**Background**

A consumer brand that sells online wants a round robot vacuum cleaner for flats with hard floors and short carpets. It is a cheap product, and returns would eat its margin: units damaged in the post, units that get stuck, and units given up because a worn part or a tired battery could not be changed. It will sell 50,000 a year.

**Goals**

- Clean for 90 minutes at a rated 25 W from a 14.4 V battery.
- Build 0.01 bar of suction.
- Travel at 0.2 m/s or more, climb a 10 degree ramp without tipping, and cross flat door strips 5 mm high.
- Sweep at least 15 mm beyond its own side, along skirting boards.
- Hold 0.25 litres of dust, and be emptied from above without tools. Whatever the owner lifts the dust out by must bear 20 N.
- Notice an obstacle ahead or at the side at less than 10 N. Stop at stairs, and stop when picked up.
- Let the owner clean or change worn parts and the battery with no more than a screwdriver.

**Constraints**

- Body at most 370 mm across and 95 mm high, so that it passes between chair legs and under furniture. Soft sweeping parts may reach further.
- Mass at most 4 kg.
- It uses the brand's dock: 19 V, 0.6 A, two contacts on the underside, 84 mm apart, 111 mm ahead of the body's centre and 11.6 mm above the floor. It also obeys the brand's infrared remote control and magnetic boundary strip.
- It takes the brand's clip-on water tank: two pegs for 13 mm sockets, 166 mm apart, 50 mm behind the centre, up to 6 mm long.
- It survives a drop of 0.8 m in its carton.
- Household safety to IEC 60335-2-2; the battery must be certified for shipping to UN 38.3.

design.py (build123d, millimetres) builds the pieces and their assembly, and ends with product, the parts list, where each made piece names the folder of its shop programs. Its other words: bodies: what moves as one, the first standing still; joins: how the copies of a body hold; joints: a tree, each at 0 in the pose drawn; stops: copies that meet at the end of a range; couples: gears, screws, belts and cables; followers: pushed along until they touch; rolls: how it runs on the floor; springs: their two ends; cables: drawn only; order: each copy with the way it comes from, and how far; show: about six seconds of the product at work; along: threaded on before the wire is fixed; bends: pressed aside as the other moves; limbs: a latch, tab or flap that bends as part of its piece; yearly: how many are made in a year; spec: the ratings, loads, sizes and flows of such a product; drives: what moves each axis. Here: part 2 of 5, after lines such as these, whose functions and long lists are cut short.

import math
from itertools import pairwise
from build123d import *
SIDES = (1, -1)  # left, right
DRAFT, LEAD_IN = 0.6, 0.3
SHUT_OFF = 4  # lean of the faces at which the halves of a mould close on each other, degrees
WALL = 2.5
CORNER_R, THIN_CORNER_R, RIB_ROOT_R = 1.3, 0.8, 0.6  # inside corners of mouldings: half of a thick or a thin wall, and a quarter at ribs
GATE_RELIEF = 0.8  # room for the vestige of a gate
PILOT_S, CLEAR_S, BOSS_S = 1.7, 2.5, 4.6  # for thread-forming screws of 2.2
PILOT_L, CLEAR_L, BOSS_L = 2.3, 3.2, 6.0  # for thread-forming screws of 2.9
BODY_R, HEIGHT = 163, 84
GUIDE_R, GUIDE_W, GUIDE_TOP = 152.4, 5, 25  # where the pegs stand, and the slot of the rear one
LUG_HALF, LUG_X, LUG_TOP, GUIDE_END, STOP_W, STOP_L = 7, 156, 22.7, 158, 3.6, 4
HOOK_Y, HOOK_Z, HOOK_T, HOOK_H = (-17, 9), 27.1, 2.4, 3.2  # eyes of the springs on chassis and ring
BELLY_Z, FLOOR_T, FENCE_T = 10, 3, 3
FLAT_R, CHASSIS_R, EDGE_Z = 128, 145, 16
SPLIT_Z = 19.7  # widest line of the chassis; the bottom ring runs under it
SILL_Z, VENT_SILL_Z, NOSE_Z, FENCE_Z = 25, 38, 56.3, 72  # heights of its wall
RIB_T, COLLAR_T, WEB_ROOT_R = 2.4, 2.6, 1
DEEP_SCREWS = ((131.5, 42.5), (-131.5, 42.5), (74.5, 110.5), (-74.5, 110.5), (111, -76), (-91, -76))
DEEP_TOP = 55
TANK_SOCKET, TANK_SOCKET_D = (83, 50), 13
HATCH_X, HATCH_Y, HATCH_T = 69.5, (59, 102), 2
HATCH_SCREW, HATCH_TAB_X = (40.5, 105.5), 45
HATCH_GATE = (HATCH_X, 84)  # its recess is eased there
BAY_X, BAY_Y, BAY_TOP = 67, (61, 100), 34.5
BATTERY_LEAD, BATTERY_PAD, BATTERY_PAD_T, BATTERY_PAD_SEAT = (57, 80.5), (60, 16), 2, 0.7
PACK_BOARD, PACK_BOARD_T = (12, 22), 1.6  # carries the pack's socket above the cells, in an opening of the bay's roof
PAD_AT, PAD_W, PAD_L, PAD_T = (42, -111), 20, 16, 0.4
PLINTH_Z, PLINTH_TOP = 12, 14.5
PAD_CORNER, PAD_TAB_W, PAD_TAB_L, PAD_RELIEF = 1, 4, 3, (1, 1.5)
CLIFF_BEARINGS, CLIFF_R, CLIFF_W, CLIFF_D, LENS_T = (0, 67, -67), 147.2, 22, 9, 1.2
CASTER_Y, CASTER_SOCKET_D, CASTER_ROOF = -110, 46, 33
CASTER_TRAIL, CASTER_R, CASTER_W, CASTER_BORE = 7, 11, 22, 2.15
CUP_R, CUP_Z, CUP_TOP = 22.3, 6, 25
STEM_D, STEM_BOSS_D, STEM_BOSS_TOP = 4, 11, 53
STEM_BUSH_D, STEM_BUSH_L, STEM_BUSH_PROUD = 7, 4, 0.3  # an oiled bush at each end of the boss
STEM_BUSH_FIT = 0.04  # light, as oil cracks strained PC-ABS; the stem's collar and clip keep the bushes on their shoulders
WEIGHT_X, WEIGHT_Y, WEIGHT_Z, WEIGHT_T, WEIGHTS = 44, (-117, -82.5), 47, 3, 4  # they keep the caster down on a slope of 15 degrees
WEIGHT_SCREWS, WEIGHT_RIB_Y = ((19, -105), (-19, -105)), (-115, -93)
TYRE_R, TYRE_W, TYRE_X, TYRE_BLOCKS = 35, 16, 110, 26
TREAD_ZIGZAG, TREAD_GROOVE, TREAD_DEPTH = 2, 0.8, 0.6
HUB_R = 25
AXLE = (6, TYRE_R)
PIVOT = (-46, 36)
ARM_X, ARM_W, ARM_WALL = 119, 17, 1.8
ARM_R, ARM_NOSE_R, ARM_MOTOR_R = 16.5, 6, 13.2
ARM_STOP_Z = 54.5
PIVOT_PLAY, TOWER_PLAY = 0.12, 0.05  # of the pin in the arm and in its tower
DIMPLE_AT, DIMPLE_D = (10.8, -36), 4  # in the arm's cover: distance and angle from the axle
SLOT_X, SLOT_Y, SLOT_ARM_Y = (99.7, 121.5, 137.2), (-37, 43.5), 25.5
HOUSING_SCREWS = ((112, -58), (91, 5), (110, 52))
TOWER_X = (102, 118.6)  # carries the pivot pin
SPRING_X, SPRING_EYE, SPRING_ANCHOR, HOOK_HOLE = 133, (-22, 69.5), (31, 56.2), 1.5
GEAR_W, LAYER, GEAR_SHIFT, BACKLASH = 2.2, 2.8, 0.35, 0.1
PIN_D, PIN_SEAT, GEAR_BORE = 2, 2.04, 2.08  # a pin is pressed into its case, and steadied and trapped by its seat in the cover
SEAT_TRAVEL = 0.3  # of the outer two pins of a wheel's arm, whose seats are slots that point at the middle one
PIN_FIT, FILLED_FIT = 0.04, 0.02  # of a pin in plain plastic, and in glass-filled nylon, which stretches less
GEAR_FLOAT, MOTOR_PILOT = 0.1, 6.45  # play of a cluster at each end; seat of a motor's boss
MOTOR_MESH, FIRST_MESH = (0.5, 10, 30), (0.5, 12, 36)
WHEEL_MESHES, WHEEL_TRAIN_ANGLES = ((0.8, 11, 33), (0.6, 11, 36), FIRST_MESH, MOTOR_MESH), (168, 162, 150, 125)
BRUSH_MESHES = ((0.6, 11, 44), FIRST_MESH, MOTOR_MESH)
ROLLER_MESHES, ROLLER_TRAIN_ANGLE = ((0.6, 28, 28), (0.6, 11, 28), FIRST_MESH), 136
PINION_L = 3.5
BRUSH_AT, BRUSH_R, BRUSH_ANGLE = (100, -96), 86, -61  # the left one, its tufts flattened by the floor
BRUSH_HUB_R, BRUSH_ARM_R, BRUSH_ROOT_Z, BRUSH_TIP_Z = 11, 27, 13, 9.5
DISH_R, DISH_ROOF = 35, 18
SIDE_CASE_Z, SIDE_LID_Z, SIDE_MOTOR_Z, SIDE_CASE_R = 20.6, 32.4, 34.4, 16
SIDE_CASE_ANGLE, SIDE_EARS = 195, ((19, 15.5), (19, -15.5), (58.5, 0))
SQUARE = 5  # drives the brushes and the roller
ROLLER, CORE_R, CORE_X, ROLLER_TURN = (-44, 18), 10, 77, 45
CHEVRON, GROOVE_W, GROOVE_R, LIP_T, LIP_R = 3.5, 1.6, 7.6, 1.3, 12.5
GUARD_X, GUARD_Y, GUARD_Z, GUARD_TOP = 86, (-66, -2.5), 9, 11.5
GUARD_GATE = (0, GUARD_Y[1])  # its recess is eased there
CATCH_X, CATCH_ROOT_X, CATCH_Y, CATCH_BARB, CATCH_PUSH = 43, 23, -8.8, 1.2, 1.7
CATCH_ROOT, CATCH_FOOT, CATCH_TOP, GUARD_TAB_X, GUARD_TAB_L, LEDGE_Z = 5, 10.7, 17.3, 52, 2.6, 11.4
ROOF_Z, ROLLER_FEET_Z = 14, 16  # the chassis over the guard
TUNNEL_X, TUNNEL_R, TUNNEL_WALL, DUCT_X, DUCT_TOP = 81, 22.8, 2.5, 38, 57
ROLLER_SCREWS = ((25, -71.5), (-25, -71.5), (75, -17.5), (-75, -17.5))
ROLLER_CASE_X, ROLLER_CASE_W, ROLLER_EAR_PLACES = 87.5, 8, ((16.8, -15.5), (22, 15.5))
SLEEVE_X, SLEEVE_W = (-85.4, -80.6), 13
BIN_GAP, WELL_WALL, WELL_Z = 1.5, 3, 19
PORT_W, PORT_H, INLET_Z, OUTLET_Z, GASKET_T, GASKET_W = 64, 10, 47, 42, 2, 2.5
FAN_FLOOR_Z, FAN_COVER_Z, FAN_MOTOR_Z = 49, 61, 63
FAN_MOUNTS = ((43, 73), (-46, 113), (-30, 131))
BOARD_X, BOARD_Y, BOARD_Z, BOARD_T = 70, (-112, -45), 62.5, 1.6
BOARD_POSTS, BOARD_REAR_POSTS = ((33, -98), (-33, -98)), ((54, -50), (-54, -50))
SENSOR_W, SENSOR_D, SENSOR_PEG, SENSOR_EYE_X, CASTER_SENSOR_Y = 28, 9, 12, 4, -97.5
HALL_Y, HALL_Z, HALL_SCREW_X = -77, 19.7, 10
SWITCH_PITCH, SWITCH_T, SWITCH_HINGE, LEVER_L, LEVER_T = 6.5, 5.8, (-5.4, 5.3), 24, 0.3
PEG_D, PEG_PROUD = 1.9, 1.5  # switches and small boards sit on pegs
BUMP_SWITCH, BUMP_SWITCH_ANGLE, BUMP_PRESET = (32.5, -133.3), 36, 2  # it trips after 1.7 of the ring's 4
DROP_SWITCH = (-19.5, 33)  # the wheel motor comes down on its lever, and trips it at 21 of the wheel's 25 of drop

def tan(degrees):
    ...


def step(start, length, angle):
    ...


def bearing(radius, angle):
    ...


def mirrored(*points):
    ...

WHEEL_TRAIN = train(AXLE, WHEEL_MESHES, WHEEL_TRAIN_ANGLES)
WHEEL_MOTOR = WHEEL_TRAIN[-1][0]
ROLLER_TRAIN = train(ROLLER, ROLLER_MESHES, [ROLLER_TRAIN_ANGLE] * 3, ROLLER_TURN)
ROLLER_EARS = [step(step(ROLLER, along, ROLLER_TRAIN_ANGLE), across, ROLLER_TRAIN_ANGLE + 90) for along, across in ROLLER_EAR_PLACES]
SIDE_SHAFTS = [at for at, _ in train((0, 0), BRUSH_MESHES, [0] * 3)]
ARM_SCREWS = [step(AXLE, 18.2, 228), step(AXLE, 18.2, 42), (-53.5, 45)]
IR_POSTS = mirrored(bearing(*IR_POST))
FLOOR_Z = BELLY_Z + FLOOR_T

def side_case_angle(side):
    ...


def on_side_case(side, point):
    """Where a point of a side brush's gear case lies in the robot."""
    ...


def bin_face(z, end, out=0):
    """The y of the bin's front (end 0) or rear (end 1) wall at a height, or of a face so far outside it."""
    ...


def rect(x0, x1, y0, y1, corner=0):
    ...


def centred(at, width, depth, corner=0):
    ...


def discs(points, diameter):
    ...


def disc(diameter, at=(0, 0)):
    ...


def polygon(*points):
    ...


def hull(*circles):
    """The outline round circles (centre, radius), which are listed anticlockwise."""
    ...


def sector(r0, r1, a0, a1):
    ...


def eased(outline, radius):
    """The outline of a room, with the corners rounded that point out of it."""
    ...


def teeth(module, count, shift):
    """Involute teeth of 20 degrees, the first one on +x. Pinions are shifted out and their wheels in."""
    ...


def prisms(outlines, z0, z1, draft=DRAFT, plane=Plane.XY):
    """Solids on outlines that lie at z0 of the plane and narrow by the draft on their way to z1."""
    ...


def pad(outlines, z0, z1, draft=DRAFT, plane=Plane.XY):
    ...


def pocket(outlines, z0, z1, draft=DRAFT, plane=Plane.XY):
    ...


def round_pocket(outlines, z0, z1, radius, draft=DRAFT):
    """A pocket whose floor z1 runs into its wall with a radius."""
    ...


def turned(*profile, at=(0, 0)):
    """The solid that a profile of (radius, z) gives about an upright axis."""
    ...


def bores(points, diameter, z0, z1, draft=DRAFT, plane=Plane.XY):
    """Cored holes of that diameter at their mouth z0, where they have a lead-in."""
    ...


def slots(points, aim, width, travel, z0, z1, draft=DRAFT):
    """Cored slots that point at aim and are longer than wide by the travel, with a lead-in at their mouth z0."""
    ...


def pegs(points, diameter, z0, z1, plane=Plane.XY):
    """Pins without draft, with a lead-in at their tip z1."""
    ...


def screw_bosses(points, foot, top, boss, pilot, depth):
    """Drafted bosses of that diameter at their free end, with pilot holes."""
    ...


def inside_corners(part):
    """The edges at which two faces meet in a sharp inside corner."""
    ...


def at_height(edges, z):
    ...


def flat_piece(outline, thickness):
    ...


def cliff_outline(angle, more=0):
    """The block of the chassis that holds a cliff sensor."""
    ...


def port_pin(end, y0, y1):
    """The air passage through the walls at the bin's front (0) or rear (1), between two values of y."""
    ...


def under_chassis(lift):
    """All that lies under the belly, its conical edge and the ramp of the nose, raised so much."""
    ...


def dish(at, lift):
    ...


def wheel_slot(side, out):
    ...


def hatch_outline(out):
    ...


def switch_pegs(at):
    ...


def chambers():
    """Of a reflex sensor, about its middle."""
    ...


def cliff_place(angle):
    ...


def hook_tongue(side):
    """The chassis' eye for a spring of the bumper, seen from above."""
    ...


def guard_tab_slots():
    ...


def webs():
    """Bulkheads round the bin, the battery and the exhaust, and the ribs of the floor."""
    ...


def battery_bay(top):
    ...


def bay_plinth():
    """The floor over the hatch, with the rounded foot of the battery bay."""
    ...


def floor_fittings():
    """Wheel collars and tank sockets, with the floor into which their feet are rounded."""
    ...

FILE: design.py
def make_chassis():
    brushes, inner_r, outer_r = mirrored(BRUSH_AT), CHASSIS_R - FENCE_T, CHASSIS_R + 0.15
    with BuildPart() as chassis:
        # the tub with its webs, battery bay and caster dome
        add(turned((0, BELLY_Z), (outer_r, BELLY_Z), (outer_r, SPLIT_Z), (outer_r - (FENCE_Z - SPLIT_Z) * tan(DRAFT), FENCE_Z), (0, FENCE_Z)))
        add(prisms(disc(2 * inner_r), BELLY_Z, FENCE_Z, -DRAFT)[0] - under_chassis(FLOOR_T), mode=Mode.SUBTRACT)
        add(webs())
        add(battery_bay(BAY_TOP))
        pad(disc(CASTER_SOCKET_D + 7.6, (0, CASTER_Y)), BELLY_Z, CASTER_ROOF + WALL)
        pad(disc(STEM_BOSS_D, (0, CASTER_Y)), STEM_BOSS_TOP, CASTER_ROOF, -DRAFT)
        fillet(inside_corners(chassis.part), WEB_ROOT_R)
        # its wall is low at the nose, the brushes and the wheels, and leaves the vents free
        for top, arcs in ((NOSE_Z, [(-35, 35)]), (SILL_Z, [(-16.5, 16.5), (33, 84), (-84, -33)]), (SPLIT_Z, [(72, 78), (-78, -72)]), (VENT_SILL_Z, [(137, 164), (-164, -137)])):
            pocket([sector(inner_r - 3, BODY_R, *arc) for arc in arcs], top, FENCE_Z, -1)
        add([dish(at, SIDE_CASE_Z - DISH_ROOF) & Solid.make_cylinder(inner_r + 1, HEIGHT) for at in brushes])
        pocket([Location((side * BRUSH_AT[0], BRUSH_AT[1]), side_case_angle(side)) * side_case_outline(-0.5) for side in SIDES], SIDE_CASE_Z, SILL_Z + 1, -1)
        add(floor_fittings())
        pad(discs(DEEP_SCREWS, 11.4), BELLY_Z, DEEP_TOP)
        # the floor ramps up over the guard and the hatch
        pad(rect(-GUARD_X - 3, GUARD_X + 3, GUARD_Y[0] - 3, GUARD_Y[1] + 3, 3), ROOF_Z, FLOOR_Z - 0.5, -60)
        add(bay_plinth())
        pad([rect(x - RIB_T / 2, x + RIB_T / 2, *WEIGHT_RIB_Y) for x, _ in WEIGHT_SCREWS], CASTER_ROOF + WALL, WEIGHT_Z)
        pocket(discs(DEEP_SCREWS, BOSS_L + 2), DEEP_TOP, FENCE_Z, -DRAFT)
        # bosses of the units and boards
        screw_bosses(mirrored(*HOUSING_SCREWS), BELLY_Z, SPLIT_Z, BOSS_L, PILOT_L, 7.6)
        screw_bosses(ROLLER_SCREWS, BELLY_Z, 20.2, BOSS_L, PILOT_L, 7.6)
        for ear, depth in zip(SIDE_EARS, (10, 10, 15.4)):
            screw_bosses([on_side_case(side, ear) for side in SIDES], FLOOR_Z, SIDE_LID_Z - 2, BOSS_L - 0.2, PILOT_L, depth)
        screw_bosses(mirrored((HALL_SCREW_X, HALL_Y)), BELLY_Z, HALL_Z, BOSS_S, PILOT_S, 6.5)
        screw_bosses(WEIGHT_SCREWS, CASTER_ROOF + WALL, WEIGHT_Z, BOSS_L, PILOT_L, 10)
        screw_bosses(BOARD_POSTS, BELLY_Z, BOARD_Z, BOSS_S - 0.2, PILOT_S, 10)
        screw_bosses(IR_POSTS, BELLY_Z, NOSE_Z, BOSS_S - 0.2, PILOT_S, 10)
        screw_bosses(FAN_MOUNTS[:1], BAY_TOP - 1, FAN_FLOOR_Z - 1.5, BOSS_L, PILOT_L, 11)
        screw_bosses(FAN_MOUNTS[1:], BELLY_Z, FAN_FLOOR_Z - 1.5, BOSS_L - 0.6, PILOT_L, 16)
        pad([disc(BOSS_L + 0.4, at) + centred((at[0], at[1] - 2), BOSS_L + 0.4, 4) for at in mirrored(HATCH_SCREW)], BELLY_Z, 22)
        # shelves and pegs of the bumper switches, pegs of the caster sensor
        for side, at in zip(SIDES, mirrored(BUMP_SWITCH)):
            pad(Location(at, side * BUMP_SWITCH_ANGLE) * centred((0, 0), 11, 3), SILL_Z, BELLY_Z, -DRAFT)
            pegs([step(at, way * SWITCH_PITCH / 2, side * BUMP_SWITCH_ANGLE) for way in SIDES], PEG_D, SILL_Z, SILL_Z + SWITCH_T + PEG_PROUD)
        pegs(mirrored((SENSOR_PEG, CASTER_SENSOR_Y)), PEG_D, CASTER_ROOF + WALL, CASTER_ROOF + WALL + 2)
        # the underside
        add([under_chassis(0), *[dish(at, 0) for at in brushes]], mode=Mode.SUBTRACT)
        pad(discs(brushes, 2 * SIDE_CASE_R), SIDE_CASE_Z, DISH_ROOF, 0)
        add(turned((0, PLINTH_Z), (CASTER_SOCKET_D / 2 + 1.5, PLINTH_Z), (CASTER_SOCKET_D / 2 + 3.5, EDGE_Z), (0, EDGE_Z), at=(0, CASTER_Y)))
        # lugs that hold the bottom ring down, stop it and take its springs
        pad([rect(side * (CHASSIS_R - 2), side * LUG_X, -LUG_HALF, LUG_HALF) for side in SIDES], SPLIT_Z, LUG_TOP)
        pad(rect(-4.5, 4.5, CHASSIS_R - 2, GUIDE_END), SPLIT_Z, GUIDE_TOP + 2)
        pad([Rot(0, 0, side * 26) * rect(-7, 7, -CHASSIS_R + 2, -154) for side in SIDES], SPLIT_Z, SPLIT_Z + WALL)
        pocket(rect(-GUIDE_W / 2, GUIDE_W / 2, CHASSIS_R + 2, BODY_R), SPLIT_Z, GUIDE_TOP)
        for side in SIDES:
            pad(rect(side * (CHASSIS_R - 3.5), side * (GUIDE_R + HOOK_H / 2 + 0.2), HOOK_Y[0] - 6.5, HOOK_Y[0] - 3.5), SPLIT_Z, HOOK_Z + HOOK_T / 2)
            pad(hook_tongue(side) & rect(-BODY_R, BODY_R, -BODY_R, HOOK_Y[0] - 3), HOOK_Z - HOOK_T / 2, SPLIT_Z)
            pad(hook_tongue(side) - disc(HOOK_HOLE, (side * GUIDE_R, HOOK_Y[0])), HOOK_Z - HOOK_T / 2, HOOK_Z + HOOK_T / 2, 0)
        # blocks of the cliff sensors: the bottom ring passes under them
        for angle in CLIFF_BEARINGS:
            place = cliff_place(angle)
            pad(cliff_outline(angle) & disc(2 * (CHASSIS_R - 1)), SPLIT_Z, EDGE_Z + 1, 0)
            pad(cliff_outline(angle), SPLIT_Z, SILL_Z)
            gate_room = centred((0, 0), CLIFF_W - 0.2 + 2 * GATE_RELIEF, 3.6)  # at either end of the lens
            pocket(place * (centred((0, 0), CLIFF_W, CLIFF_D, 2) + gate_room), SPLIT_Z + LENS_T, EDGE_Z - 2, -DRAFT)
            pocket(place * chambers(), SPLIT_Z + LENS_T, SILL_Z, -DRAFT)
            pegs([step(bearing(CLIFF_R, angle), way * SENSOR_PEG, angle) for way in SIDES], PEG_D, SILL_Z, SILL_Z + 2)
        for x, y in mirrored(PAD_AT):
            pad(centred((x, y), PAD_W + 8, PAD_L + 7, 3), PLINTH_Z, PLINTH_TOP + 0.5, -15)
            pocket([centred((x, y + way * (PAD_L / 2 - 1)), PAD_TAB_W + 4, 5.4, 1) for way in SIDES], PLINTH_TOP, SPLIT_Z, -1)
            pocket([centred((x, y + way * (PAD_L / 2 - PAD_T / 2)), PAD_TAB_W + 0.6, 1.6) for way in SIDES], PLINTH_Z, PLINTH_TOP, 0)
        # the bulge under the roller's gear case
        case_x = (ROLLER_CASE_X - 0.3, ROLLER_CASE_X + ROLLER_CASE_W + 2.1)
        pad(disc(27, ROLLER) & rect(-BODY_R, 0, 0, BELLY_Z + 1), GUARD_X + 0.3, SLOT_X[0], 0, Plane.YZ)
        pocket(hull((ROLLER, 11.6), (ROLLER_TRAIN[1][0], 11.6)) + rect(ROLLER[0] - 11.6, ROLLER[0] + 11.6, ROLLER[1], 30), *case_x, 0, Plane.YZ)
        # recess of the guard, with the openings for roller, bearing sleeve, catches and tabs
        pocket(rect(-GUARD_X - 0.3, GUARD_X + 0.3, GUARD_Y[0] - 0.3, GUARD_Y[1] + 0.3, 2.3) + centred(GUARD_GATE, 8, 2 * GATE_RELIEF), BELLY_Z, GUARD_TOP, 0)
        openings = [rect(-TUNNEL_X + 2, TUNNEL_X - 2, ROLLER[0] - 20, ROLLER[0] + 20), rect(SLEEVE_X[0] - 0.2, case_x[0] + 1, ROLLER[0] - SLEEVE_W / 2 - 0.3, ROLLER[0] + SLEEVE_W / 2 + 0.3)]
        openings += [rect(side * CATCH_ROOT_X, side * (CATCH_X + 4), CATCH_Y - 4, CATCH_Y + 1) + centred((side * CATCH_ROOT_X, CATCH_Y), 8, 8) for side in SIDES]
        pocket(openings, GUARD_TOP, ROOF_Z, 0)
        pocket(guard_tab_slots(), LEDGE_Z, ROOF_Z, 0)
        for end in (0, SILL_Z + 1):
            pocket([wheel_slot(side, 0) for side in SIDES], SPLIT_Z, end, -DRAFT)
        # battery bay, with slots for the tabs of the hatch, a hole for the plug and a seat for the foam
        pocket(hatch_outline(0.3) + centred(HATCH_GATE, 2 * GATE_RELIEF, 6), BELLY_Z, BELLY_Z + HATCH_T, 0)
        round_pocket(rect(-BAY_X, BAY_X, *BAY_Y, 1.5), BELLY_Z + HATCH_T, BAY_TOP - WALL, WEB_ROOT_R)
        pocket([centred((x, HATCH_Y[0] - 0.5), 11, 6.6) for x in (HATCH_TAB_X, -HATCH_TAB_X)], BELLY_Z + HATCH_T - 0.1, BELLY_Z + HATCH_T + WALL, 0)
        pocket(centred(BATTERY_LEAD, PACK_BOARD[0] + 2, PACK_BOARD[1] + 2, 1), BAY_TOP - WALL, BAY_TOP, 0)
        pocket(centred((0, sum(BAY_Y) / 2), BATTERY_PAD[0] + 2, BATTERY_PAD[1] + 2, 3), BAY_TOP - WALL, BAY_TOP - WALL + BATTERY_PAD_SEAT, 0)
        pocket(centred((0, BAY_Y[0] - 2), PORT_W + 8, 5), BAY_TOP - 1, BAY_TOP, 0)
        bores(mirrored(HATCH_SCREW), PILOT_L + 0.1, BELLY_Z + HATCH_T, 20)
        # caster socket, tank sockets and deep screws
        round_pocket(disc(CASTER_SOCKET_D + 0.6, (0, CASTER_Y)), BELLY_Z, CASTER_ROOF, CORNER_R)
        for end, way in ((CASTER_ROOF, 1), (STEM_BOSS_TOP, -1)):
            bores([(0, CASTER_Y)], STEM_BUSH_D - STEM_BUSH_FIT, end, end + way * (STEM_BUSH_L - STEM_BUSH_PROUD), 0)
        pocket(disc(STEM_D + 1.4, (0, CASTER_Y)), CASTER_ROOF, STEM_BOSS_TOP)
        pocket(Pos(0, CASTER_SENSOR_Y) * chambers(), CASTER_ROOF, CASTER_ROOF + WALL, 0)
        bores(mirrored(TANK_SOCKET), TANK_SOCKET_D, BELLY_Z, 16.7)
        pocket(discs(DEEP_SCREWS, 7.2), BELLY_Z, DEEP_TOP - WALL)
        bores(DEEP_SCREWS, CLEAR_L, DEEP_TOP - WALL, DEEP_TOP, 0)
        bores(brushes, 10.3, SIDE_CASE_Z, DISH_ROOF, 0)
    return chassis.part


def make_battery_hatch():
    top = BELLY_Z + HATCH_T
    with BuildPart() as hatch:
        pad(hatch_outline(0), BELLY_Z, top, 0)
        for x in (HATCH_TAB_X, -HATCH_TAB_X):
            pad(rect(x - 5, x + 5, HATCH_Y[0] - 2.6, HATCH_Y[0] + 2), top, top + 1.7, 0)
        pocket(discs(mirrored(HATCH_SCREW), 6.4), BELLY_Z, BELLY_Z + 0.7, 0)
        pocket(discs(mirrored(HATCH_SCREW), CLEAR_L), BELLY_Z, top, 0)
    return hatch.part


def make_battery_pad():
    return flat_piece(centred((0, 0), *BATTERY_PAD, 2), BATTERY_PAD_T)


def charging_pad(folded):
    """A plate with two tabs, which pass through the chassis and are folded over inside it."""
    rise = PLINTH_TOP - PLINTH_Z + 2 * PAD_T
    outer, radius = PAD_L / 2, 2 * PAD_T
    with BuildPart() as plate:
        with BuildSketch(Plane.YZ) as section:
            if folded:
                add(rect(-outer, outer, 0, rise, radius))
                add([rect(-outer + PAD_T, outer - PAD_T, PAD_T, rise - PAD_T, PAD_T), rect(-outer + PAD_TAB_L, outer - PAD_TAB_L, rise / 2, rise)], mode=Mode.SUBTRACT)
            else:
                tall = rise + PAD_TAB_L - 2 * radius + (PAD_T * 1.5) * math.pi / 2
                add(rect(-outer, outer, 0, 2 * tall, radius))
                add([rect(-outer + PAD_T, outer - PAD_T, PAD_T, 2 * tall, PAD_T), rect(-outer, outer, tall, 2 * tall)], mode=Mode.SUBTRACT)
        extrude(section.sketch, PAD_TAB_W / 2, both=True)
        face = centred((0, 0), PAD_W, PAD_L, PAD_CORNER) - [centred((0, way * outer), PAD_TAB_W + 2 * PAD_RELIEF[0], 2 * PAD_RELIEF[1]) for way in SIDES]
        pad(face, 0, PAD_T, 0)
    return plate.part


def make_charging_pad():
    return charging_pad(True)


def make_cliff_lens():
    """It lies against the wall between the two chambers, so that no echo of its faces passes from one to the other."""
    return flat_piece(centred((0, 0), CLIFF_W - 0.2, CLIFF_D - 0.2, 1.9), LENS_T)


# ---------------------------------------------------------------- caster; its origin lies on the floor under the stem

STEM_COLLAR = 1.2
STEM_Z = CASTER_ROOF - STEM_BUSH_PROUD - STEM_COLLAR


def cup_bowl(inset):
    with BuildPart() as bowl:
        with BuildSketch(Plane.XZ):
            with BuildLine():
                Polyline((11, CUP_Z + inset), (0, CUP_Z + inset), (0, CUP_TOP), (CUP_R - inset, CUP_TOP), (CUP_R - inset - 0.15, CUP_Z + 11.15))
                ThreePointArc((CUP_R - inset - 0.15, CUP_Z + 11.15), step((11, CUP_Z + 11.15), 11 - inset, -45), (11, CUP_Z + inset))
            make_face()
        revolve(axis=Axis.Z)
    return bowl.part


def axle_hole(side, reach):
    return prisms(disc(PIN_D - PIN_FIT, (CASTER_TRAIL, CASTER_R)), side * CASTER_W / 2, side * reach, 0, Plane.YZ)[0]


def caster_room(out):
    return centred((0, CASTER_TRAIL), CASTER_W + 0.8 + 2 * out, 2 * CASTER_R + 1.4 + 2 * out, 5 + out)


def make_caster_cup():
    with BuildPart() as cup:
        add(cup_bowl(0))
        add(cup_bowl(1.8), mode=Mode.SUBTRACT)
        add([part & cup_bowl(0.9) for part in prisms(caster_room(1.8) + rect(-CASTER_W / 2 - 2.2, CASTER_W / 2 + 2.2, CASTER_TRAIL, CUP_R), CUP_Z, CUP_TOP) + prisms(rect(-CUP_R, CUP_R, CASTER_TRAIL - 2.2, CASTER_TRAIL + 2.2), CUP_Z, CASTER_R + 2.4)])
        pad(disc(8.4), CUP_TOP, STEM_Z)
        pocket(caster_room(0), CUP_Z - 1, CUP_TOP - 2)
        fillet(inside_corners(cup.part), THIN_CORNER_R)
        pocket(centred((0, CASTER_TRAIL), CASTER_W + 0.6 + 2 * GATE_RELIEF, 6.4, 0.5), CUP_Z - 1, CASTER_R + 3.2)  # clears the gate on the roller's hub
        bores([(0, 0)], STEM_D - 0.08, STEM_Z, CUP_TOP - 0.4, 0)
        pocket(centred((0, CASTER_SENSOR_Y - CASTER_Y), 10, 6, 1), CUP_TOP - 2, CUP_TOP, 0)  # the sensor looks through it
        add([axle_hole(side, CUP_R) for side in SIDES], mode=Mode.SUBTRACT)
    return cup.part

def make_caster_roller():
    half, end_r = CASTER_W / 2, 8.3
    with BuildPart() as roller:
        with BuildSketch(Plane.XZ):
            with BuildLine():
                mouth = CASTER_BORE / 2 + (half - 2) * tan(DRAFT)
                Polyline((end_r, -half), (mouth, -half), (CASTER_BORE / 2, -2), (CASTER_BORE / 2, 2), (mouth, half), (end_r, half))
                ThreePointArc((end_r, half), (CASTER_R, 0), (end_r, -half))
            make_face()
        revolve(axis=Axis.Z)
        for way in SIDES:
            pocket(disc(2 * end_r - 2.4) - disc(5.4), way * half, way * 1.1)
    return roller.part


def make_nose_weight():
    """Its notch lies round the boss of the caster, which takes a blow on the nose or the side."""
    half = STEM_BOSS_D / 2 + 0.3
    notch = rect(-half, half, WEIGHT_Y[0] - half, CASTER_Y + half, 3)
    return flat_piece(rect(-WEIGHT_X, WEIGHT_X, *WEIGHT_Y, 4) - notch - discs(WEIGHT_SCREWS, 3.4) - discs(BOARD_POSTS, 5), WEIGHT_T)


STEM_GROOVE = STEM_BOSS_TOP + STEM_BUSH_PROUD + 0.3 - STEM_Z
STEM_PROFILE = [(0, -6.5), (STEM_D / 2 - 0.4, -6.5), (STEM_D / 2, -6), (STEM_D / 2, 0), (3.2, 0), (3.2, STEM_COLLAR), (STEM_D / 2, STEM_COLLAR), (STEM_D / 2, STEM_GROOVE + 2.1),
                (STEM_D / 2 - 0.4, STEM_GROOVE + 2.5), (0, STEM_GROOVE + 2.5)]
CLIP_GROOVE_D, CLIP_GROOVE_W = 3.2, 0.65  # DIN 6799, size 3.2


def clip_pin(profile, groove):
    with BuildPart() as pin:
        add(turned(*profile))
        pocket(disc(2 * STEM_D) - disc(CLIP_GROOVE_D), groove, groove + CLIP_GROOVE_W, 0)
    return pin.part


def make_caster_stem():
    """The end that is pressed into the cup is knurled."""
    return clip_pin(STEM_PROFILE, STEM_GROOVE)


# ---------------------------------------------------------------- gears

def pinion(mesh, bore):
    module, count, _ = mesh
    with BuildPart() as gear:
        pad(teeth(module, count, GEAR_SHIFT), 0, PINION_L, 0)
        bores([(0, 0)], bore, 0, PINION_L, 0)
    return gear.part


WHEEL_SHAFT_D, ROLLER_SHAFT_D = 2, 2.3  # of the motors
SHAFT_FIT, NYLON_FIT = 0.012, 0.03  # their knurled ends, with crests 0.2 over size, are drawn at the mean


def make_motor_pinion():
    return pinion(MOTOR_MESH, WHEEL_SHAFT_D - NYLON_FIT)


def make_roller_pinion():
    return pinion(FIRST_MESH, ROLLER_SHAFT_D)


def wheel_teeth(mesh):
    return teeth(mesh[0], mesh[2], -GEAR_SHIFT)


def cluster(driven, driving, length):
    """A wheel of one mesh with the pinion of the next on top of it."""
    with BuildPart() as gear:
        pad(wheel_teeth(driven), 0, GEAR_W, 0)
        pad(teeth(driving[0], driving[1], GEAR_SHIFT), GEAR_W, length, 0)
        bores([(0, 0)], GEAR_BORE, length, 0, 0)
    return gear.part


CLUSTER_L, LAST_CLUSTER_L, OUTPUT_W = 2 * LAYER, 6.8, 3.8


def make_first_cluster():
    return cluster(MOTOR_MESH, FIRST_MESH, CLUSTER_L)


def make_second_cluster():
    return cluster(FIRST_MESH, WHEEL_MESHES[1], CLUSTER_L)


def make_third_cluster():
    return cluster(WHEEL_MESHES[1], WHEEL_MESHES[0], LAST_CLUSTER_L)


# ---------------------------------------------------------------- wheel module; in the arm, z runs outward from its inner face

ARM_LAYERS = [ARM_WALL + 0.5 + k * LAYER for k in range(4)]
ARM_RIM = ARM_W - ARM_WALL
ARM_PIN_Z, ARM_PIN_L = (0.8, 1.4, 2), 14  # from the motor on; each lies between two blind holes
BUSH_BORE, BUSH_D, BUSH_L = 8, 12, 8
HUB_WEB_Z, HUB_SEAT_Z, AXLE_FLATS, HUB_KEYS = -15, -12.5, 6, 8
AXLE_D, COLLAR_D, COLLAR_Z, GEAR_SEAT_D, AXLE_TIP_D = BUSH_BORE - 0.04, 9.4, (0.2, 1.7), 6, 3.96
AXLE_TIP_Z, AXLE_TAP, AXLE_DRILL = ARM_W - 0.6, 7, 9


def arm_outline(inset):
    outline = hull((AXLE, ARM_R - inset), (WHEEL_MOTOR, ARM_MOTOR_R - inset), (PIVOT, ARM_NOSE_R - inset))
    return outline + rect(AXLE[0] - 10, AXLE[0] + 11 - inset, AXLE[1], ARM_STOP_Z - inset, max(2.5 - inset, 0.5))


def motor_screws(at, pitch, angle):
    return [step(at, pitch / 2, angle + turn) for turn in (90, -90)]


WHEEL_MOTOR_SCREWS = motor_screws(WHEEL_MOTOR, 17, WHEEL_TRAIN_ANGLES[-1])


def gear_arm(side):
    clusters = [at for at, _ in WHEEL_TRAIN[3:0:-1]]
    with BuildPart() as arm:
        pad(arm_outline(0) + discs(ARM_SCREWS, 7.6), ARM_RIM, 0)
        pad(hull((SPRING_EYE, 2.1), (step(SPRING_EYE, 6, 178), 2.6)) + hull((step(SPRING_EYE, 5.5, 185), 2.4), (step(SPRING_EYE, 12, 212), 4)), ARM_RIM, ARM_RIM - WALL, 0)
        pad(disc(BUSH_D + 4.2, AXLE), 0, -BUSH_L)
        room = arm_outline(1.6) - disc(10, PIVOT) - discs(ARM_SCREWS, 7.6) - rect(-BODY_R, PIVOT[0] - 3.6, PIVOT[1], ARM_SCREWS[2][1])
        round_pocket(eased(room, CORNER_R), ARM_RIM, ARM_WALL, THIN_CORNER_R)
        pocket(discs(WHEEL_MOTOR_SCREWS, 5.2), ARM_WALL + THIN_CORNER_R, ARM_WALL, 0)  # their heads seat flat
        pocket(discs(ARM_SCREWS, 4), 0, 4)
        pocket(discs(ARM_SCREWS, 5.9), ARM_RIM, ARM_RIM - 1.5, 0)
        bores(ARM_SCREWS, PILOT_S + 0.1, ARM_RIM - 1.5, ARM_RIM - 9.5)
        for at, layer, foot in zip(clusters, ARM_LAYERS, ARM_PIN_Z):
            pad(disc(4.6, at), ARM_WALL, layer - GEAR_FLOAT)
            bores([at], PIN_D - FILLED_FIT, layer - GEAR_FLOAT, foot, 0)
        # the bush is pressed against a shoulder and kept there by the hub; the arm turns on its pivot pin at the inner face
        bores([AXLE], BUSH_D + 0.1, -BUSH_L, -BUSH_L / 2, 2)
        pocket(disc(BUSH_D - 0.08, AXLE), -BUSH_L, 0, 0)
        pocket(disc(COLLAR_D + 0.6, AXLE), 0, ARM_WALL, 0)
        bores([PIVOT], STEM_D + 0.5, ARM_RIM, 3)
        pocket(disc(STEM_D + PIVOT_PLAY, PIVOT), 0, 3, 0)
        pocket([disc(MOTOR_PILOT, WHEEL_MOTOR), discs(WHEEL_MOTOR_SCREWS, 2.8)], 0, ARM_WALL, 0)
        pocket(disc(HOOK_HOLE, SPRING_EYE), ARM_RIM - WALL, ARM_RIM, 0)
        if side < 0:
            mirror(about=Plane.XY, mode=Mode.REPLACE)
    return arm.part


def make_left_gear_arm():
    return gear_arm(1)


def make_right_gear_arm():
    return gear_arm(-1)


def arm_cover(side):
    clusters = [at for at, _ in WHEEL_TRAIN[3:0:-1]]
    with BuildPart() as cover:
        pad(arm_outline(0) + discs(ARM_SCREWS, 7.6), ARM_RIM, ARM_W, 0)
        # the lip laps into the arm and keeps the grease in
        pad((arm_outline(1.75) - arm_outline(2.75)) & (rect(PIVOT[0] + 8, AXLE[0] - 17, 0, HEIGHT) + rect(-BODY_R, PIVOT[0] + 8, WHEEL_MOTOR[1] - 5, HEIGHT)), ARM_RIM, ARM_RIM - 1.2, 0)
        pad(disc(12, AXLE), ARM_W, ARM_W + 0.5, 10)
        pad(disc(8, AXLE), ARM_RIM, ARM_LAYERS[3] + OUTPUT_W + 0.2, 0)
        bores([AXLE], AXLE_TIP_D + 0.14, ARM_LAYERS[3] + OUTPUT_W + 0.2, AXLE_TIP_Z + 0.2, 0)
        pad(discs(ARM_SCREWS, 5.3), ARM_RIM, ARM_RIM - 1.5, 0)
        for at, layer, foot, length in zip(clusters, ARM_LAYERS, ARM_PIN_Z, (CLUSTER_L, CLUSTER_L, LAST_CLUSTER_L)):
            pad(disc(4.6, at), ARM_RIM, layer + length + GEAR_FLOAT)
            depth = layer + length + GEAR_FLOAT, foot + ARM_PIN_L + 0.1
            if at == clusters[1]:
                bores([at], PIN_SEAT, *depth, 0)
            else:
                slots([at], clusters[1], PIN_SEAT, SEAT_TRAVEL, *depth, 0)
        pocket(discs(ARM_SCREWS, 4.5), ARM_W, ARM_W - 1, 0)
        pocket(discs(ARM_SCREWS, CLEAR_S), ARM_W, ARM_RIM - 1.5, 0)
        bores([PIVOT], STEM_D + PIVOT_PLAY, ARM_W, ARM_RIM, 0)
        pocket(disc(DIMPLE_D, step(AXLE, *DIMPLE_AT)) - disc(1.2, step(AXLE, *DIMPLE_AT)), ARM_W, ARM_W - 0.4, 0)
        if side < 0:
            mirror(about=Plane.XY, mode=Mode.REPLACE)
    return cover.part


def make_left_arm_cover():
    return arm_cover(1)


def make_right_arm_cover():
    return arm_cover(-1)


def axle_profile():
    """From the hub's end to the tip that runs in the cover."""
    (collar, back), seat, end = COLLAR_Z, ARM_LAYERS[3], ARM_LAYERS[3] + OUTPUT_W
    return [(AXLE_D / 2 - LEAD_IN, HUB_SEAT_Z), (AXLE_D / 2, HUB_SEAT_Z + LEAD_IN), (AXLE_D / 2, collar), (COLLAR_D / 2, collar), (COLLAR_D / 2, back), (AXLE_D / 2, back), (AXLE_D / 2, seat),
            (GEAR_SEAT_D / 2, seat), (GEAR_SEAT_D / 2, end - LEAD_IN), (GEAR_SEAT_D / 2 - LEAD_IN, end), (AXLE_TIP_D / 2, end), (AXLE_TIP_D / 2, AXLE_TIP_Z - LEAD_IN), (AXLE_TIP_D / 2 - LEAD_IN, AXLE_TIP_Z)]


def make_wheel_axle():
    """The seat of the gear is knurled; the hub sits on two flats and is held by an M3 screw."""
    with BuildPart() as axle:
        add(turned((0, HUB_SEAT_Z), *axle_profile(), (0, AXLE_TIP_Z)))
        pocket([rect(side * AXLE_FLATS / 2, side * AXLE_D, -AXLE_D, AXLE_D) for side in SIDES], HUB_SEAT_Z, -BUSH_L - 0.2, 0)
        with Locations(Plane.XY.offset(HUB_SEAT_Z).reverse()):
            Hole(3 / 2, AXLE_TAP)
            Hole(2.5 / 2, AXLE_DRILL)
    return axle.part


def make_wheel_gear():
    low = ARM_LAYERS[3]
    with BuildPart() as gear:
        pad(wheel_teeth(WHEEL_MESHES[0]), low, low + OUTPUT_W, 0)
        pocket(disc(20) - disc(11), low + OUTPUT_W, low + 2.2, 0)
        bores([(0, 0)], GEAR_SEAT_D - 0.08, low, low + OUTPUT_W, 0)
    return gear.part


def hub_rim(way):
    """The rim from the middle to one side. The keys of its two halves alternate: their flanks drive the tyre, and their ends keep it on"""
    return disc(2 * HUB_R) + [Rot(0, 0, 360 * (k + way / 4) / HUB_KEYS) * rect(HUB_R - 1, HUB_R + 1.2, -2, 2) for k in range(HUB_KEYS)]


def make_wheel_hub():
    middle, half = TYRE_X - ARM_X, TYRE_W / 2
    with BuildPart() as hub:
        for way in SIDES:
            pad(hub_rim(way), middle, middle + way * half, 1.2)
        round_pocket(disc(2 * HUB_R - 6), middle - half, HUB_WEB_Z, CORNER_R, 2)
        round_pocket(disc(2 * HUB_R - 6) - disc(13), middle + half, HUB_SEAT_Z, CORNER_R)
        pocket(disc(2 * HUB_R - 10), middle + half, -BUSH_L - 0.3, 0)
        pad([Rot(0, 0, 60 * k) * rect(5.5, HUB_R - 2, -0.9, 0.9) for k in range(6)], HUB_WEB_Z, middle - half + 0.5)
        pocket(disc(AXLE_D + 0.15) & centred((0, 0), AXLE_FLATS + 0.15, 10), -BUSH_L - 0.3, HUB_SEAT_Z)
        bores([(0, 0)], CLEAR_L, HUB_WEB_Z, HUB_SEAT_Z, 0)
    return hub.part


def make_tyre():
    half = TYRE_W / 2
    with BuildPart() as tyre:
        add(turned((0, -half), (TYRE_R - 1.5, -half), (TYRE_R - 0.3, -half + 1.3), (TYRE_R, -3), (TYRE_R, 3), (TYRE_R - 0.3, half - 1.3), (TYRE_R - 1.5, half), (0, half)))
        for way in SIDES:
            pocket(hub_rim(way), 0, way * half, 0)
        # two rows of blocks, half a pitch apart, which interlock along a zigzag groove
        notch = polygon((TYRE_R - 1.8, -0.7), (TYRE_R + 1, -1.2), (TYRE_R + 1, 1.2), (TYRE_R - 1.8, 0.7))
        run = math.pi * TYRE_R / TYRE_BLOCKS
        for way in SIDES:
            pocket([Rot(0, 0, (k + way / 4) * 360 / TYRE_BLOCKS) * notch for k in range(TYRE_BLOCKS)], way * (TREAD_ZIGZAG - TREAD_GROOVE), way * half, -1)
            slant = Rot(0, 0, math.degrees(math.atan2(2 * way * TREAD_ZIGZAG, run))) * centred((0, 0), math.hypot(run, 2 * TREAD_ZIGZAG) - 0.6, TREAD_GROOVE)
            groove = prisms(slant, TYRE_R - TREAD_DEPTH, TYRE_R + 1, 0, Plane.YZ)[0]
            add([Rot(0, 0, (k + (1 - way) / 4) * 360 / TYRE_BLOCKS) * groove for k in range(TYRE_BLOCKS)], mode=Mode.SUBTRACT)
    return tyre.part


PIVOT_HEAD_X = ARM_X + ARM_W + 0.2
PIVOT_GROOVE = PIVOT_HEAD_X - TOWER_X[0] + 0.1
PIVOT_PROFILE = [(0, -1.2), (3.2, -1.2), (3.5, -0.9), (3.5, 0), (STEM_D / 2, 0), (STEM_D / 2, PIVOT_GROOVE + 1.6), (STEM_D / 2 - 0.4, PIVOT_GROOVE + 2), (0, PIVOT_GROOVE + 2)]


def make_pivot_pin():
    return clip_pin(PIVOT_PROFILE, PIVOT_GROOVE)


HOUSING_X, HOUSING_TOP, HOUSING_ROOF, HOUSING_FRONT = (96.2, 122.2), 75, 71.5, -12
DROP_SEAT_X = HOUSING_X[0] + 1


def tower_room(out):
    return rect(TOWER_X[0] + 3.2 - out, TOWER_X[1] - 3.2 + out, PIVOT[0] - 3.6 - out, PIVOT[0] + 4.6 + out, CORNER_R)


def ahead_of_hood():
    """The open front of a wheel's hood leans back."""
    top = HOUSING_FRONT + (HEIGHT - SPLIT_Z) * tan(SHUT_OFF)
    return prisms(polygon((HOUSING_FRONT, SPLIT_Z), (top, HEIGHT), (-BODY_R, HEIGHT), (-BODY_R, SPLIT_Z)), -BODY_R, BODY_R, 0, Plane.YZ)[0]


def wheel_housing(side):
    inner, outer = HOUSING_X
    foot, rear = SPLIT_Z + WALL, SLOT_Y[1] + 3.5

    def hood(x0, x1, y0, y1, top, radius):
        solid = prisms(rect(x0, x1, y0, y1), SPLIT_Z, top)[0]
        return solid.fillet(radius, [solid.edges().group_by(Axis.Z)[-1].sort_by(Axis.Y)[-1]])

    with BuildPart() as housing:
        add(hood(inner, outer, HOUSING_FRONT, rear, HOUSING_TOP, 18))
        add(hood(SLOT_X[0], ARM_X + 0.6, HOUSING_FRONT - 5, SLOT_Y[1], HOUSING_ROOF, 14.5), mode=Mode.SUBTRACT)
        add(ahead_of_hood(), mode=Mode.SUBTRACT)
        fillet(inside_corners(housing.part), CORNER_R)
        # the outer wall ends on the arm, and is its upper stop
        pocket(rect(ARM_X - 1, outer + 2, HOUSING_FRONT - 5, SLOT_Y[1] - 0.5), ARM_STOP_Z, SPLIT_Z, -DRAFT)
        pocket(rect(ARM_X - 1.5, outer + 2, HOUSING_FRONT - 5, AXLE[0] - 4), HOUSING_TOP, ARM_STOP_Z - 1)
        # bracket with the eye for the spring
        eye_y, near, far = SPRING_ANCHOR[0], SPRING_X - WALL / 2, SPRING_X + WALL / 2
        bracket = polygon((outer - 1.5, eye_y - 1), (near, eye_y + 1.6), (near, eye_y - 2.1), (far, eye_y - 2.1), (far, eye_y + 5.4), (outer - 1.5, eye_y + 7.5))
        pad(bracket, ARM_STOP_Z, 2 * SPRING_ANCHOR[1] - ARM_STOP_Z, 0)
        pocket(disc(HOOK_HOLE, SPRING_ANCHOR), near, far, 0, Plane.YZ)
        # a low wall leads to the hollow tower of the pivot
        pad(rect(inner + 1.4, SLOT_X[0], PIVOT[0] + 6, HOUSING_FRONT + 2) + rect(inner + 1.4, TOWER_X[1], PIVOT[0] + 6, SLOT_Y[0] - 0.5), SPLIT_Z, PIVOT[1])
        pad(rect(*TOWER_X, PIVOT[0] - 6, PIVOT[0] + 6.5), SPLIT_Z, PIVOT[1] + 5)
        for (x, y), root in zip(HOUSING_SCREWS, ((112, PIVOT[0] - 2), (inner + 2, 5), (110, rear - 2))):
            pad(hull(((x, y), 4), (root, 4.1)) - rect(SLOT_X[0] - 0.4, outer, SLOT_Y[0], SLOT_Y[1] + 0.4), SPLIT_Z, foot, 0)
        bores(HOUSING_SCREWS, CLEAR_L, foot, SPLIT_Z, 0)
        round_pocket(tower_room(0), SPLIT_Z, PIVOT[1] + 3, THIN_CORNER_R)
        # a flat face for the arm, and a seat with pegs for the drop switch
        pad(disc(7.6, PIVOT), TOWER_X[1] - 1, ARM_X - 0.2, 0, Plane.YZ)
        pocket(disc(STEM_D + TOWER_PLAY, PIVOT), TOWER_X[0] - 1, ARM_X, 0, Plane.YZ)
        pad(centred(DROP_SWITCH, 11, 4), inner + 2, DROP_SEAT_X, 0, Plane.YZ)
        pegs(switch_pegs(DROP_SWITCH), PEG_D, DROP_SEAT_X, DROP_SEAT_X - SWITCH_T - PEG_PROUD, Plane.YZ)
        if side < 0:
            mirror(about=Plane.YZ, mode=Mode.REPLACE)
    return housing.part


def make_left_wheel_housing():
    return wheel_housing(1)


def make_right_wheel_housing():
    return wheel_housing(-1)


def coil(outer, wire, length):
    with BuildPart() as spring:
        pad(disc(outer) - disc(outer - 2 * wire), 0, length, 0)
    return spring.part


WHEEL_SPRING = dict(wire=0.8, outer=6.8, active_coils=30, free_length=33)  # 10 N at the tyre
WHEEL_SPRING_L = round(math.dist(SPRING_EYE, SPRING_ANCHOR), 1)
BUMPER_SPRING = dict(wire=0.4, outer=5, active_coils=13, free_length=14)  # each pulls with 2.1 N, so that one alone brings the ring back from a swing
BUMPER_SPRING_L = HOOK_Y[1] - HOOK_Y[0]


def make_wheel_spring():
    return coil(WHEEL_SPRING["outer"], WHEEL_SPRING["wire"], WHEEL_SPRING_L)


def make_bumper_spring():
    return coil(BUMPER_SPRING["outer"], BUMPER_SPRING["wire"], BUMPER_SPRING_L)


# ---------------------------------------------------------------- side brushes; in the gear case, x runs from the brush to the motor

SIDE_LAYERS = [SIDE_LID_Z - 0.7 - k * LAYER for k in range(3)]  # upper faces of the three wheels
SIDE_FLOOR, SIDE_PIN_Z, GEAR_PIN_L = SIDE_CASE_Z + 1.6, (23, 21.3), 10
SIDE_MOTOR_SCREWS = motor_screws(SIDE_SHAFTS[3], 22, 0)
BRUSH_TOP, BRUSH_SPLIT_Z, BRUSH_SEAT_Z, BRUSH_SCREW_Z = 16, 12, 11.5, 9.3


def side_case_outline(inset):
    return discs([SIDE_SHAFTS[0], SIDE_SHAFTS[3]], 2 * (SIDE_CASE_R - inset)) + rect(0, SIDE_SHAFTS[3][0], inset - 12, 12 - inset)


def make_side_gear_case():
    ears = [hull((ear, 3.4), ((min(ear[0], 50), ear[1] / 2), 3.5)) for ear in SIDE_EARS]
    with BuildPart() as case:
        pad(side_case_outline(0), SIDE_LID_Z, SIDE_CASE_Z)
        fillet(inside_corners(case.part), THIN_CORNER_R + 1.6)
        fillet(at_height(case.edges(), SIDE_CASE_Z), THIN_CORNER_R + 1.6)
        pad(ears, SIDE_LID_Z, SIDE_LID_Z - 2, 0)
        round_pocket(side_case_outline(1.6), SIDE_LID_Z, SIDE_FLOOR, THIN_CORNER_R)
        pad(disc(10), SIDE_CASE_Z, BRUSH_TOP + 1.1)
        pad(disc(10), SIDE_FLOOR, SIDE_LAYERS[2] - LAYER, 0)
        bores([(0, 0)], 7.16, SIDE_LAYERS[2] - LAYER, BRUSH_TOP)
        for at, layer, foot in zip(SIDE_SHAFTS[2:0:-1], SIDE_LAYERS, SIDE_PIN_Z):
            pad(disc(4.6, at), SIDE_FLOOR, layer - CLUSTER_L - GEAR_FLOAT)
            bores([at], PIN_D - FILLED_FIT, layer - CLUSTER_L - GEAR_FLOAT, foot, 0)
        pocket(discs(SIDE_EARS, CLEAR_L), SIDE_LID_Z - 2, SIDE_LID_Z, 0)
    return case.part


def make_side_gear_lid():
    ears = [hull((ear, 3.4), ((min(ear[0], 50), ear[1] / 2), 3.5)) for ear in SIDE_EARS]
    with BuildPart() as lid:
        pad([side_case_outline(0), *ears], SIDE_LID_Z, SIDE_MOTOR_Z, 0)
        pad((side_case_outline(1.75) - side_case_outline(2.75)) - discs(SIDE_MOTOR_SCREWS, 7), SIDE_LID_Z, SIDE_LID_Z - 1.2, 0)
        pad(disc(6), SIDE_LID_Z, SIDE_LAYERS[2] + 0.2)
        bores([(0, 0)], 3.15, SIDE_LAYERS[2] + 0.2, SIDE_LID_Z)
        for at, layer, foot in zip(SIDE_SHAFTS[2:0:-1], SIDE_LAYERS, SIDE_PIN_Z):
            pad(disc(4.6, at), SIDE_LID_Z, layer + GEAR_FLOAT)
            bores([at], PIN_SEAT, layer + GEAR_FLOAT, foot + GEAR_PIN_L + 0.1, 0)
        pocket([disc(MOTOR_PILOT, SIDE_SHAFTS[3]), discs(SIDE_MOTOR_SCREWS, 2.8), discs(SIDE_EARS, CLEAR_L)], SIDE_LID_Z, SIDE_MOTOR_Z, 0)
    return lid.part


def make_brush_gear():
    top = SIDE_LAYERS[2]
    with BuildPart() as gear:
        pad(wheel_teeth(BRUSH_MESHES[0]), top - 2.7, top, 0)
        pad(disc(3), top, top + 4)
        pad(disc(7), top - 2.7, BRUSH_TOP)
        pad(centred((0, 0), SQUARE, SQUARE, 0.6), BRUSH_TOP, BRUSH_SEAT_Z)
        bores([(0, 0)], PILOT_S + 0.4, BRUSH_SEAT_Z, top - 2.2)
    return gear.part


def make_felt_washer():
    with BuildPart() as washer:
        pad(disc(14) - disc(6.7), 0, 1, 0)
    return washer.part


TUFT_ROOT, TUFT_NECK, TUFT_W, TUFT_T, TUFT_SPREAD = 4, 1, 2.4, 1.2, 16
TUFT_FILAMENTS, FILAMENT_W, FILAMENT_T = 11, 0.5, 0.7


def make_tuft():
    """Nylon filaments that fan out from a melted root and curve onto the floor; x runs outward from the brush's axis."""
    neck, half = BRUSH_ARM_R + TUFT_NECK, FILAMENT_W / 2
    ends = [(share * (TUFT_W / 2 - half - 0.05), share * TUFT_SPREAD / 2) for share in (2 * k / (TUFT_FILAMENTS - 1) - 1 for k in range(TUFT_FILAMENTS))]
    fan = Sketch() + [polygon((neck, root - half), (BRUSH_R, tip - half), (BRUSH_R, tip + half), (neck, root + half)) for root, tip in ends]
    with BuildSketch() as side_view:
        with BuildLine():
            arcs = [TangentArc((BRUSH_R, 0.1 + FILAMENT_T * k), (neck, BRUSH_TIP_Z + FILAMENT_T * (k - 0.5)), tangent=(-1, 0)) for k in (0, 1)]
            for end in (0, 1):
                Line(arcs[0] @ end, arcs[1] @ end)
        make_face()
    with BuildPart() as tuft:
        pad(fan, -1, BRUSH_TOP, 0)
        add(prisms(side_view.sketch, -TUFT_SPREAD, TUFT_SPREAD, 0, Plane.XZ), mode=Mode.INTERSECT)
        pad(rect(BRUSH_ARM_R - TUFT_ROOT, neck, -TUFT_W / 2, TUFT_W / 2), BRUSH_TIP_Z - TUFT_T / 2, BRUSH_TIP_Z + TUFT_T / 2, 0)
    return tuft.part


def make_side_brush():
    arm = polygon((8, BRUSH_ROOT_Z + 2), (BRUSH_ARM_R - 6, BRUSH_TIP_Z + 4), (BRUSH_ARM_R, BRUSH_TIP_Z + 2), (BRUSH_ARM_R, BRUSH_TIP_Z - 2), (BRUSH_ARM_R - 5, BRUSH_TIP_Z - 2),
                  (BRUSH_ARM_R - 7, BRUSH_TIP_Z + 0.6), (8, BRUSH_ROOT_Z - 1.4))
    root = prisms(rect(BRUSH_ARM_R - TUFT_ROOT, BRUSH_ARM_R + 1, -TUFT_W / 2, TUFT_W / 2), BRUSH_TIP_Z - TUFT_T / 2, BRUSH_TIP_Z + TUFT_T / 2, 0)[0]
    with BuildPart() as brush:
        add(turned((0, BRUSH_SCREW_Z), (3, BRUSH_SCREW_Z), (3.2, 6.8), (6, 6.8), (9.5, 9.5), (BRUSH_HUB_R, BRUSH_SPLIT_Z), (BRUSH_HUB_R - 0.1, BRUSH_TOP), (0, BRUSH_TOP)))
        add([Rot(0, 0, 120 * k) * prisms(arm, -2.8, 2.8, 0, Plane.XZ)[0] for k in range(3)])
        add([Rot(0, 0, 120 * k) * root for k in range(3)], mode=Mode.SUBTRACT)
        pocket([sector(5.4, 8.6, 120 * k - 10, 120 * k + 70) for k in range(3)], BRUSH_TOP, BRUSH_SEAT_Z, 2)
        pocket(centred((0, 0), SQUARE + 0.05, SQUARE + 0.05, 0.5), BRUSH_TOP, BRUSH_SEAT_Z)
        pocket(disc(2.9), BRUSH_SCREW_Z, BRUSH_SEAT_Z, 0)
    return brush.part


# ---------------------------------------------------------------- roller unit

def arch(x0, x1, inset):
    solid = prisms(rect(x0, x1, ROLLER[0] - TUNNEL_R + inset, ROLLER[0] + TUNNEL_R - inset), ROOF_Z, ROLLER[1] + TUNNEL_R - inset, 1)[0]
    return solid.fillet(20 - inset, solid.edges().filter_by(Axis.X).group_by(Axis.Z)[-1])


def dormer(inset):
    """The duct from the roller to the bin; its rear face leans as the bin's front does."""
    face = lambda z: bin_face(z, 0, 2 * BIN_GAP + WELL_WALL) - inset
    side_view = polygon((face(ROOF_Z), ROOF_Z), (face(DUCT_TOP - inset), DUCT_TOP - inset), (-36 + inset / 2, DUCT_TOP - inset), (-52 + inset, 38 - inset), (-53 + inset, ROOF_Z))
    return prisms(side_view, -BODY_R, BODY_R, 0, Plane.YZ)[0] & prisms(rect(inset - DUCT_X, DUCT_X - inset, -BODY_R, 0), ROOF_Z, DUCT_TOP, 1)[0]


def make_roller_housing():
    y, z = ROLLER
    with BuildPart() as housing:
        add([arch(-TUNNEL_X, TUNNEL_X, 0), dormer(0)])
        fillet(inside_corners(housing.part), CORNER_R)
        pad(rect(SLEEVE_X[0] - 2, -TUNNEL_X + 2, y - SLEEVE_W / 2 - 2, y + SLEEVE_W / 2 + 2), ROOF_Z, z + SLEEVE_W / 2 + 2)
        pad(discs(ROLLER_SCREWS, 10.6), ROLLER_FEET_Z, 22.7)
        pad([centred((sx, sy + math.copysign(4.5, y - sy)), 7, 4) for sx, sy in ROLLER_SCREWS], ROLLER_FEET_Z, 22.7)
        screw_bosses(BOARD_REAR_POSTS, z + 18, BOARD_Z, BOSS_S - 0.2, PILOT_S, 10)
        pad([disc(5.6, (ey, ez)) + rect(ey - 2.8, max(ey + 2.8, y - TUNNEL_R + 1), ROLLER_FEET_Z, ez) for ey, ez in ROLLER_EARS], TUNNEL_X - 10.5, TUNNEL_X, 0, Plane.YZ)
        rooms = arch(-TUNNEL_X + 2.2, TUNNEL_X - 2.2, TUNNEL_WALL), dormer(TUNNEL_WALL)
        add([room.fillet(THIN_CORNER_R, room.edges() - at_height(room.edges(), ROOF_Z)) for room in rooms], mode=Mode.SUBTRACT)
        add(port_pin(0, -29, -15), mode=Mode.SUBTRACT)
        pocket(discs(ROLLER_SCREWS, BOSS_L + 0.6), ROOF_Z, 20.2)
        pocket(rect(TUNNEL_X - 8.7, TUNNEL_X - 1.8, ROLLER_EARS[1][0] - 1, y - TUNNEL_R), ROOF_Z, ROLLER_EARS[1][1] - 3)
        pocket(discs(ROLLER_SCREWS, CLEAR_L), 20.2, 22.7, 0)
        # seats of the bearing sleeve and of the gear case
        pocket(rect(*SLEEVE_X, y - SLEEVE_W / 2, y + SLEEVE_W / 2), z + SLEEVE_W / 2, ROOF_Z, -DRAFT)
        pocket(rect(SLEEVE_X[1] - 1, -TUNNEL_X + 3, y - 3, y + 3), ROOF_Z, z + 3)
        pocket(disc(11.2, ROLLER) + rect(y - 5.6, y + 5.6, ROOF_Z, z), TUNNEL_X - 3, TUNNEL_X, 0, Plane.YZ)
        bores(ROLLER_EARS, PILOT_L + 0.1, TUNNEL_X, TUNNEL_X - 9.5, plane=Plane.YZ)
    return housing.part


ROLLER_LAYERS, ROLLER_PIN_Z, ROLLER_SCREW_SEAT = (2.1, 2.1 + LAYER), 0.7, 2.2
ROLLER_MOTOR = ROLLER_TRAIN[-1][0]
ROLLER_MOTOR_SCREWS = motor_screws(ROLLER_MOTOR, 16, ROLLER_TRAIN_ANGLE)
ROLLER_STANDOFF = TUNNEL_X - ROLLER_CASE_X


def roller_case_outline(inset):
    return hull((ROLLER, 11.1 - inset), (ROLLER_MOTOR, 12.8 - inset))


def roller_ears():
    return [hull((ear, 3.3), (ROLLER_TRAIN[1][0], 3.4)) for ear in ROLLER_EARS]


def make_roller_gear_case():
    with BuildPart() as case:
        pad(roller_case_outline(0) + roller_ears(), ROLLER_CASE_W, 0)
        pad(discs(ROLLER_EARS, 6.2), 0, ROLLER_STANDOFF)
        pad(disc(11, ROLLER), 0, ROLLER_STANDOFF - 2)
        round_pocket(roller_case_outline(1.5), ROLLER_CASE_W, 1.6, THIN_CORNER_R)
        pad(disc(10, ROLLER), 1.6, ROLLER_LAYERS[1] - 0.1)
        pad(discs(ROLLER_MOTOR_SCREWS, 5.2), 1.6, ROLLER_SCREW_SEAT, 0)
        for (at, _), layer in zip(ROLLER_TRAIN[2:0:-1], ROLLER_LAYERS):
            pad(disc(4.6, at), 1.6, layer - GEAR_FLOAT)
            bores([at], PIN_D - FILLED_FIT, layer - GEAR_FLOAT, ROLLER_PIN_Z, 0)
        bores([ROLLER], 7.16, ROLLER_LAYERS[1] - 0.1, ROLLER_STANDOFF - 2)
        bores(ROLLER_EARS, CLEAR_L + 0.2, ROLLER_CASE_W, ROLLER_STANDOFF)
        pocket([disc(10.1, ROLLER_MOTOR), discs(ROLLER_MOTOR_SCREWS, 2.8)], 0, ROLLER_SCREW_SEAT, 0)
    return case.part


def make_roller_gear_cover():
    with BuildPart() as cover:
        pad(roller_case_outline(0) + roller_ears(), ROLLER_CASE_W, ROLLER_CASE_W + 1.8, 0)
        pad((roller_case_outline(1.65) - roller_case_outline(2.65)) & disc(26, ROLLER_MOTOR), ROLLER_CASE_W, ROLLER_CASE_W - 1.2, 0)
        for holes, diameter in ((ROLLER_EARS, CLEAR_L), ([ROLLER], 4.15)):
            bores(holes, diameter, ROLLER_CASE_W, ROLLER_CASE_W + 1.8, 0)
        pins, tip = [at for at, _ in ROLLER_TRAIN[1:3]], ROLLER_PIN_Z + GEAR_PIN_L + 0.1
        pad(discs(pins, 4.6), ROLLER_CASE_W - 0.2, tip + 0.9, 0)
        bores(pins, PIN_SEAT, ROLLER_CASE_W - 0.2, tip, 0)
    return cover.part


def make_idler():
    with BuildPart() as gear:
        pad(teeth(*ROLLER_MESHES[0][:2], -GEAR_SHIFT), 0, LAYER, 0)
        bores([(0, 0)], GEAR_BORE, LAYER, 0, 0)
    return gear.part

def make_roller_gear():
    """Its square tapers, so that the roller can be tilted and drawn off it."""
    low, shoulder = ROLLER_LAYERS[1], CORE_X + 0.5 - ROLLER_CASE_X
    with BuildPart() as gear:
        pad(teeth(*ROLLER_MESHES[0][:2], GEAR_SHIFT), low, low + LAYER, 0)
        pegs([(0, 0)], 4, low + LAYER, ROLLER_CASE_W + 1.7)
        pad(disc(7), low, shoulder)
        pad(centred((0, 0), SQUARE, SQUARE, 0.6), shoulder, shoulder - 4.7, 4)
        pocket(disc(2.6), shoulder - 4.7, low)
    return gear.part


def chevron(width, x0=-CORE_X + 1, x1=CORE_X - 1):
    """A V along the roller, which leads the dirt to its middle."""
    offset = lambda x: CHEVRON * (1 - 2 * abs(x) / CORE_X)
    xs = [x0, *([0] if x0 < 0 < x1 else []), x1]
    return polygon(*[(x, offset(x) - width / 2) for x in xs], *[(x, offset(x) + width / 2) for x in xs[::-1]])


def barrel(radius):
    return prisms(disc(2 * radius), -CORE_X, CORE_X, 0, Plane.YZ)[0]


def make_roller_core():
    with BuildPart() as core:
        add(barrel(CORE_R))
        # lips deepen the grooves of the blades
        lips = prisms(chevron(GROOVE_W + 2 * LIP_T), GROOVE_R - 1, LIP_R)[0] & barrel(LIP_R)
        add([lips, Rot(180, 0, 0) * lips])
        add([Rot(90 * k, 0, 0) * prisms(chevron(GROOVE_W), GROOVE_R, LIP_R, 0 if k % 2 else -DRAFT)[0] for k in range(4)], mode=Mode.SUBTRACT)
        pocket(disc(12.6), -CORE_X, CORE_X - 7, DRAFT, Plane.YZ)
        pocket(centred((0, 0), SQUARE + 0.2, SQUARE + 0.2, 0.5), CORE_X, CORE_X - 5, 1, Plane.YZ)
        pocket(disc(13.4) - disc(9.6), CORE_X, CORE_X - 5, 1, Plane.YZ)
    return core.part
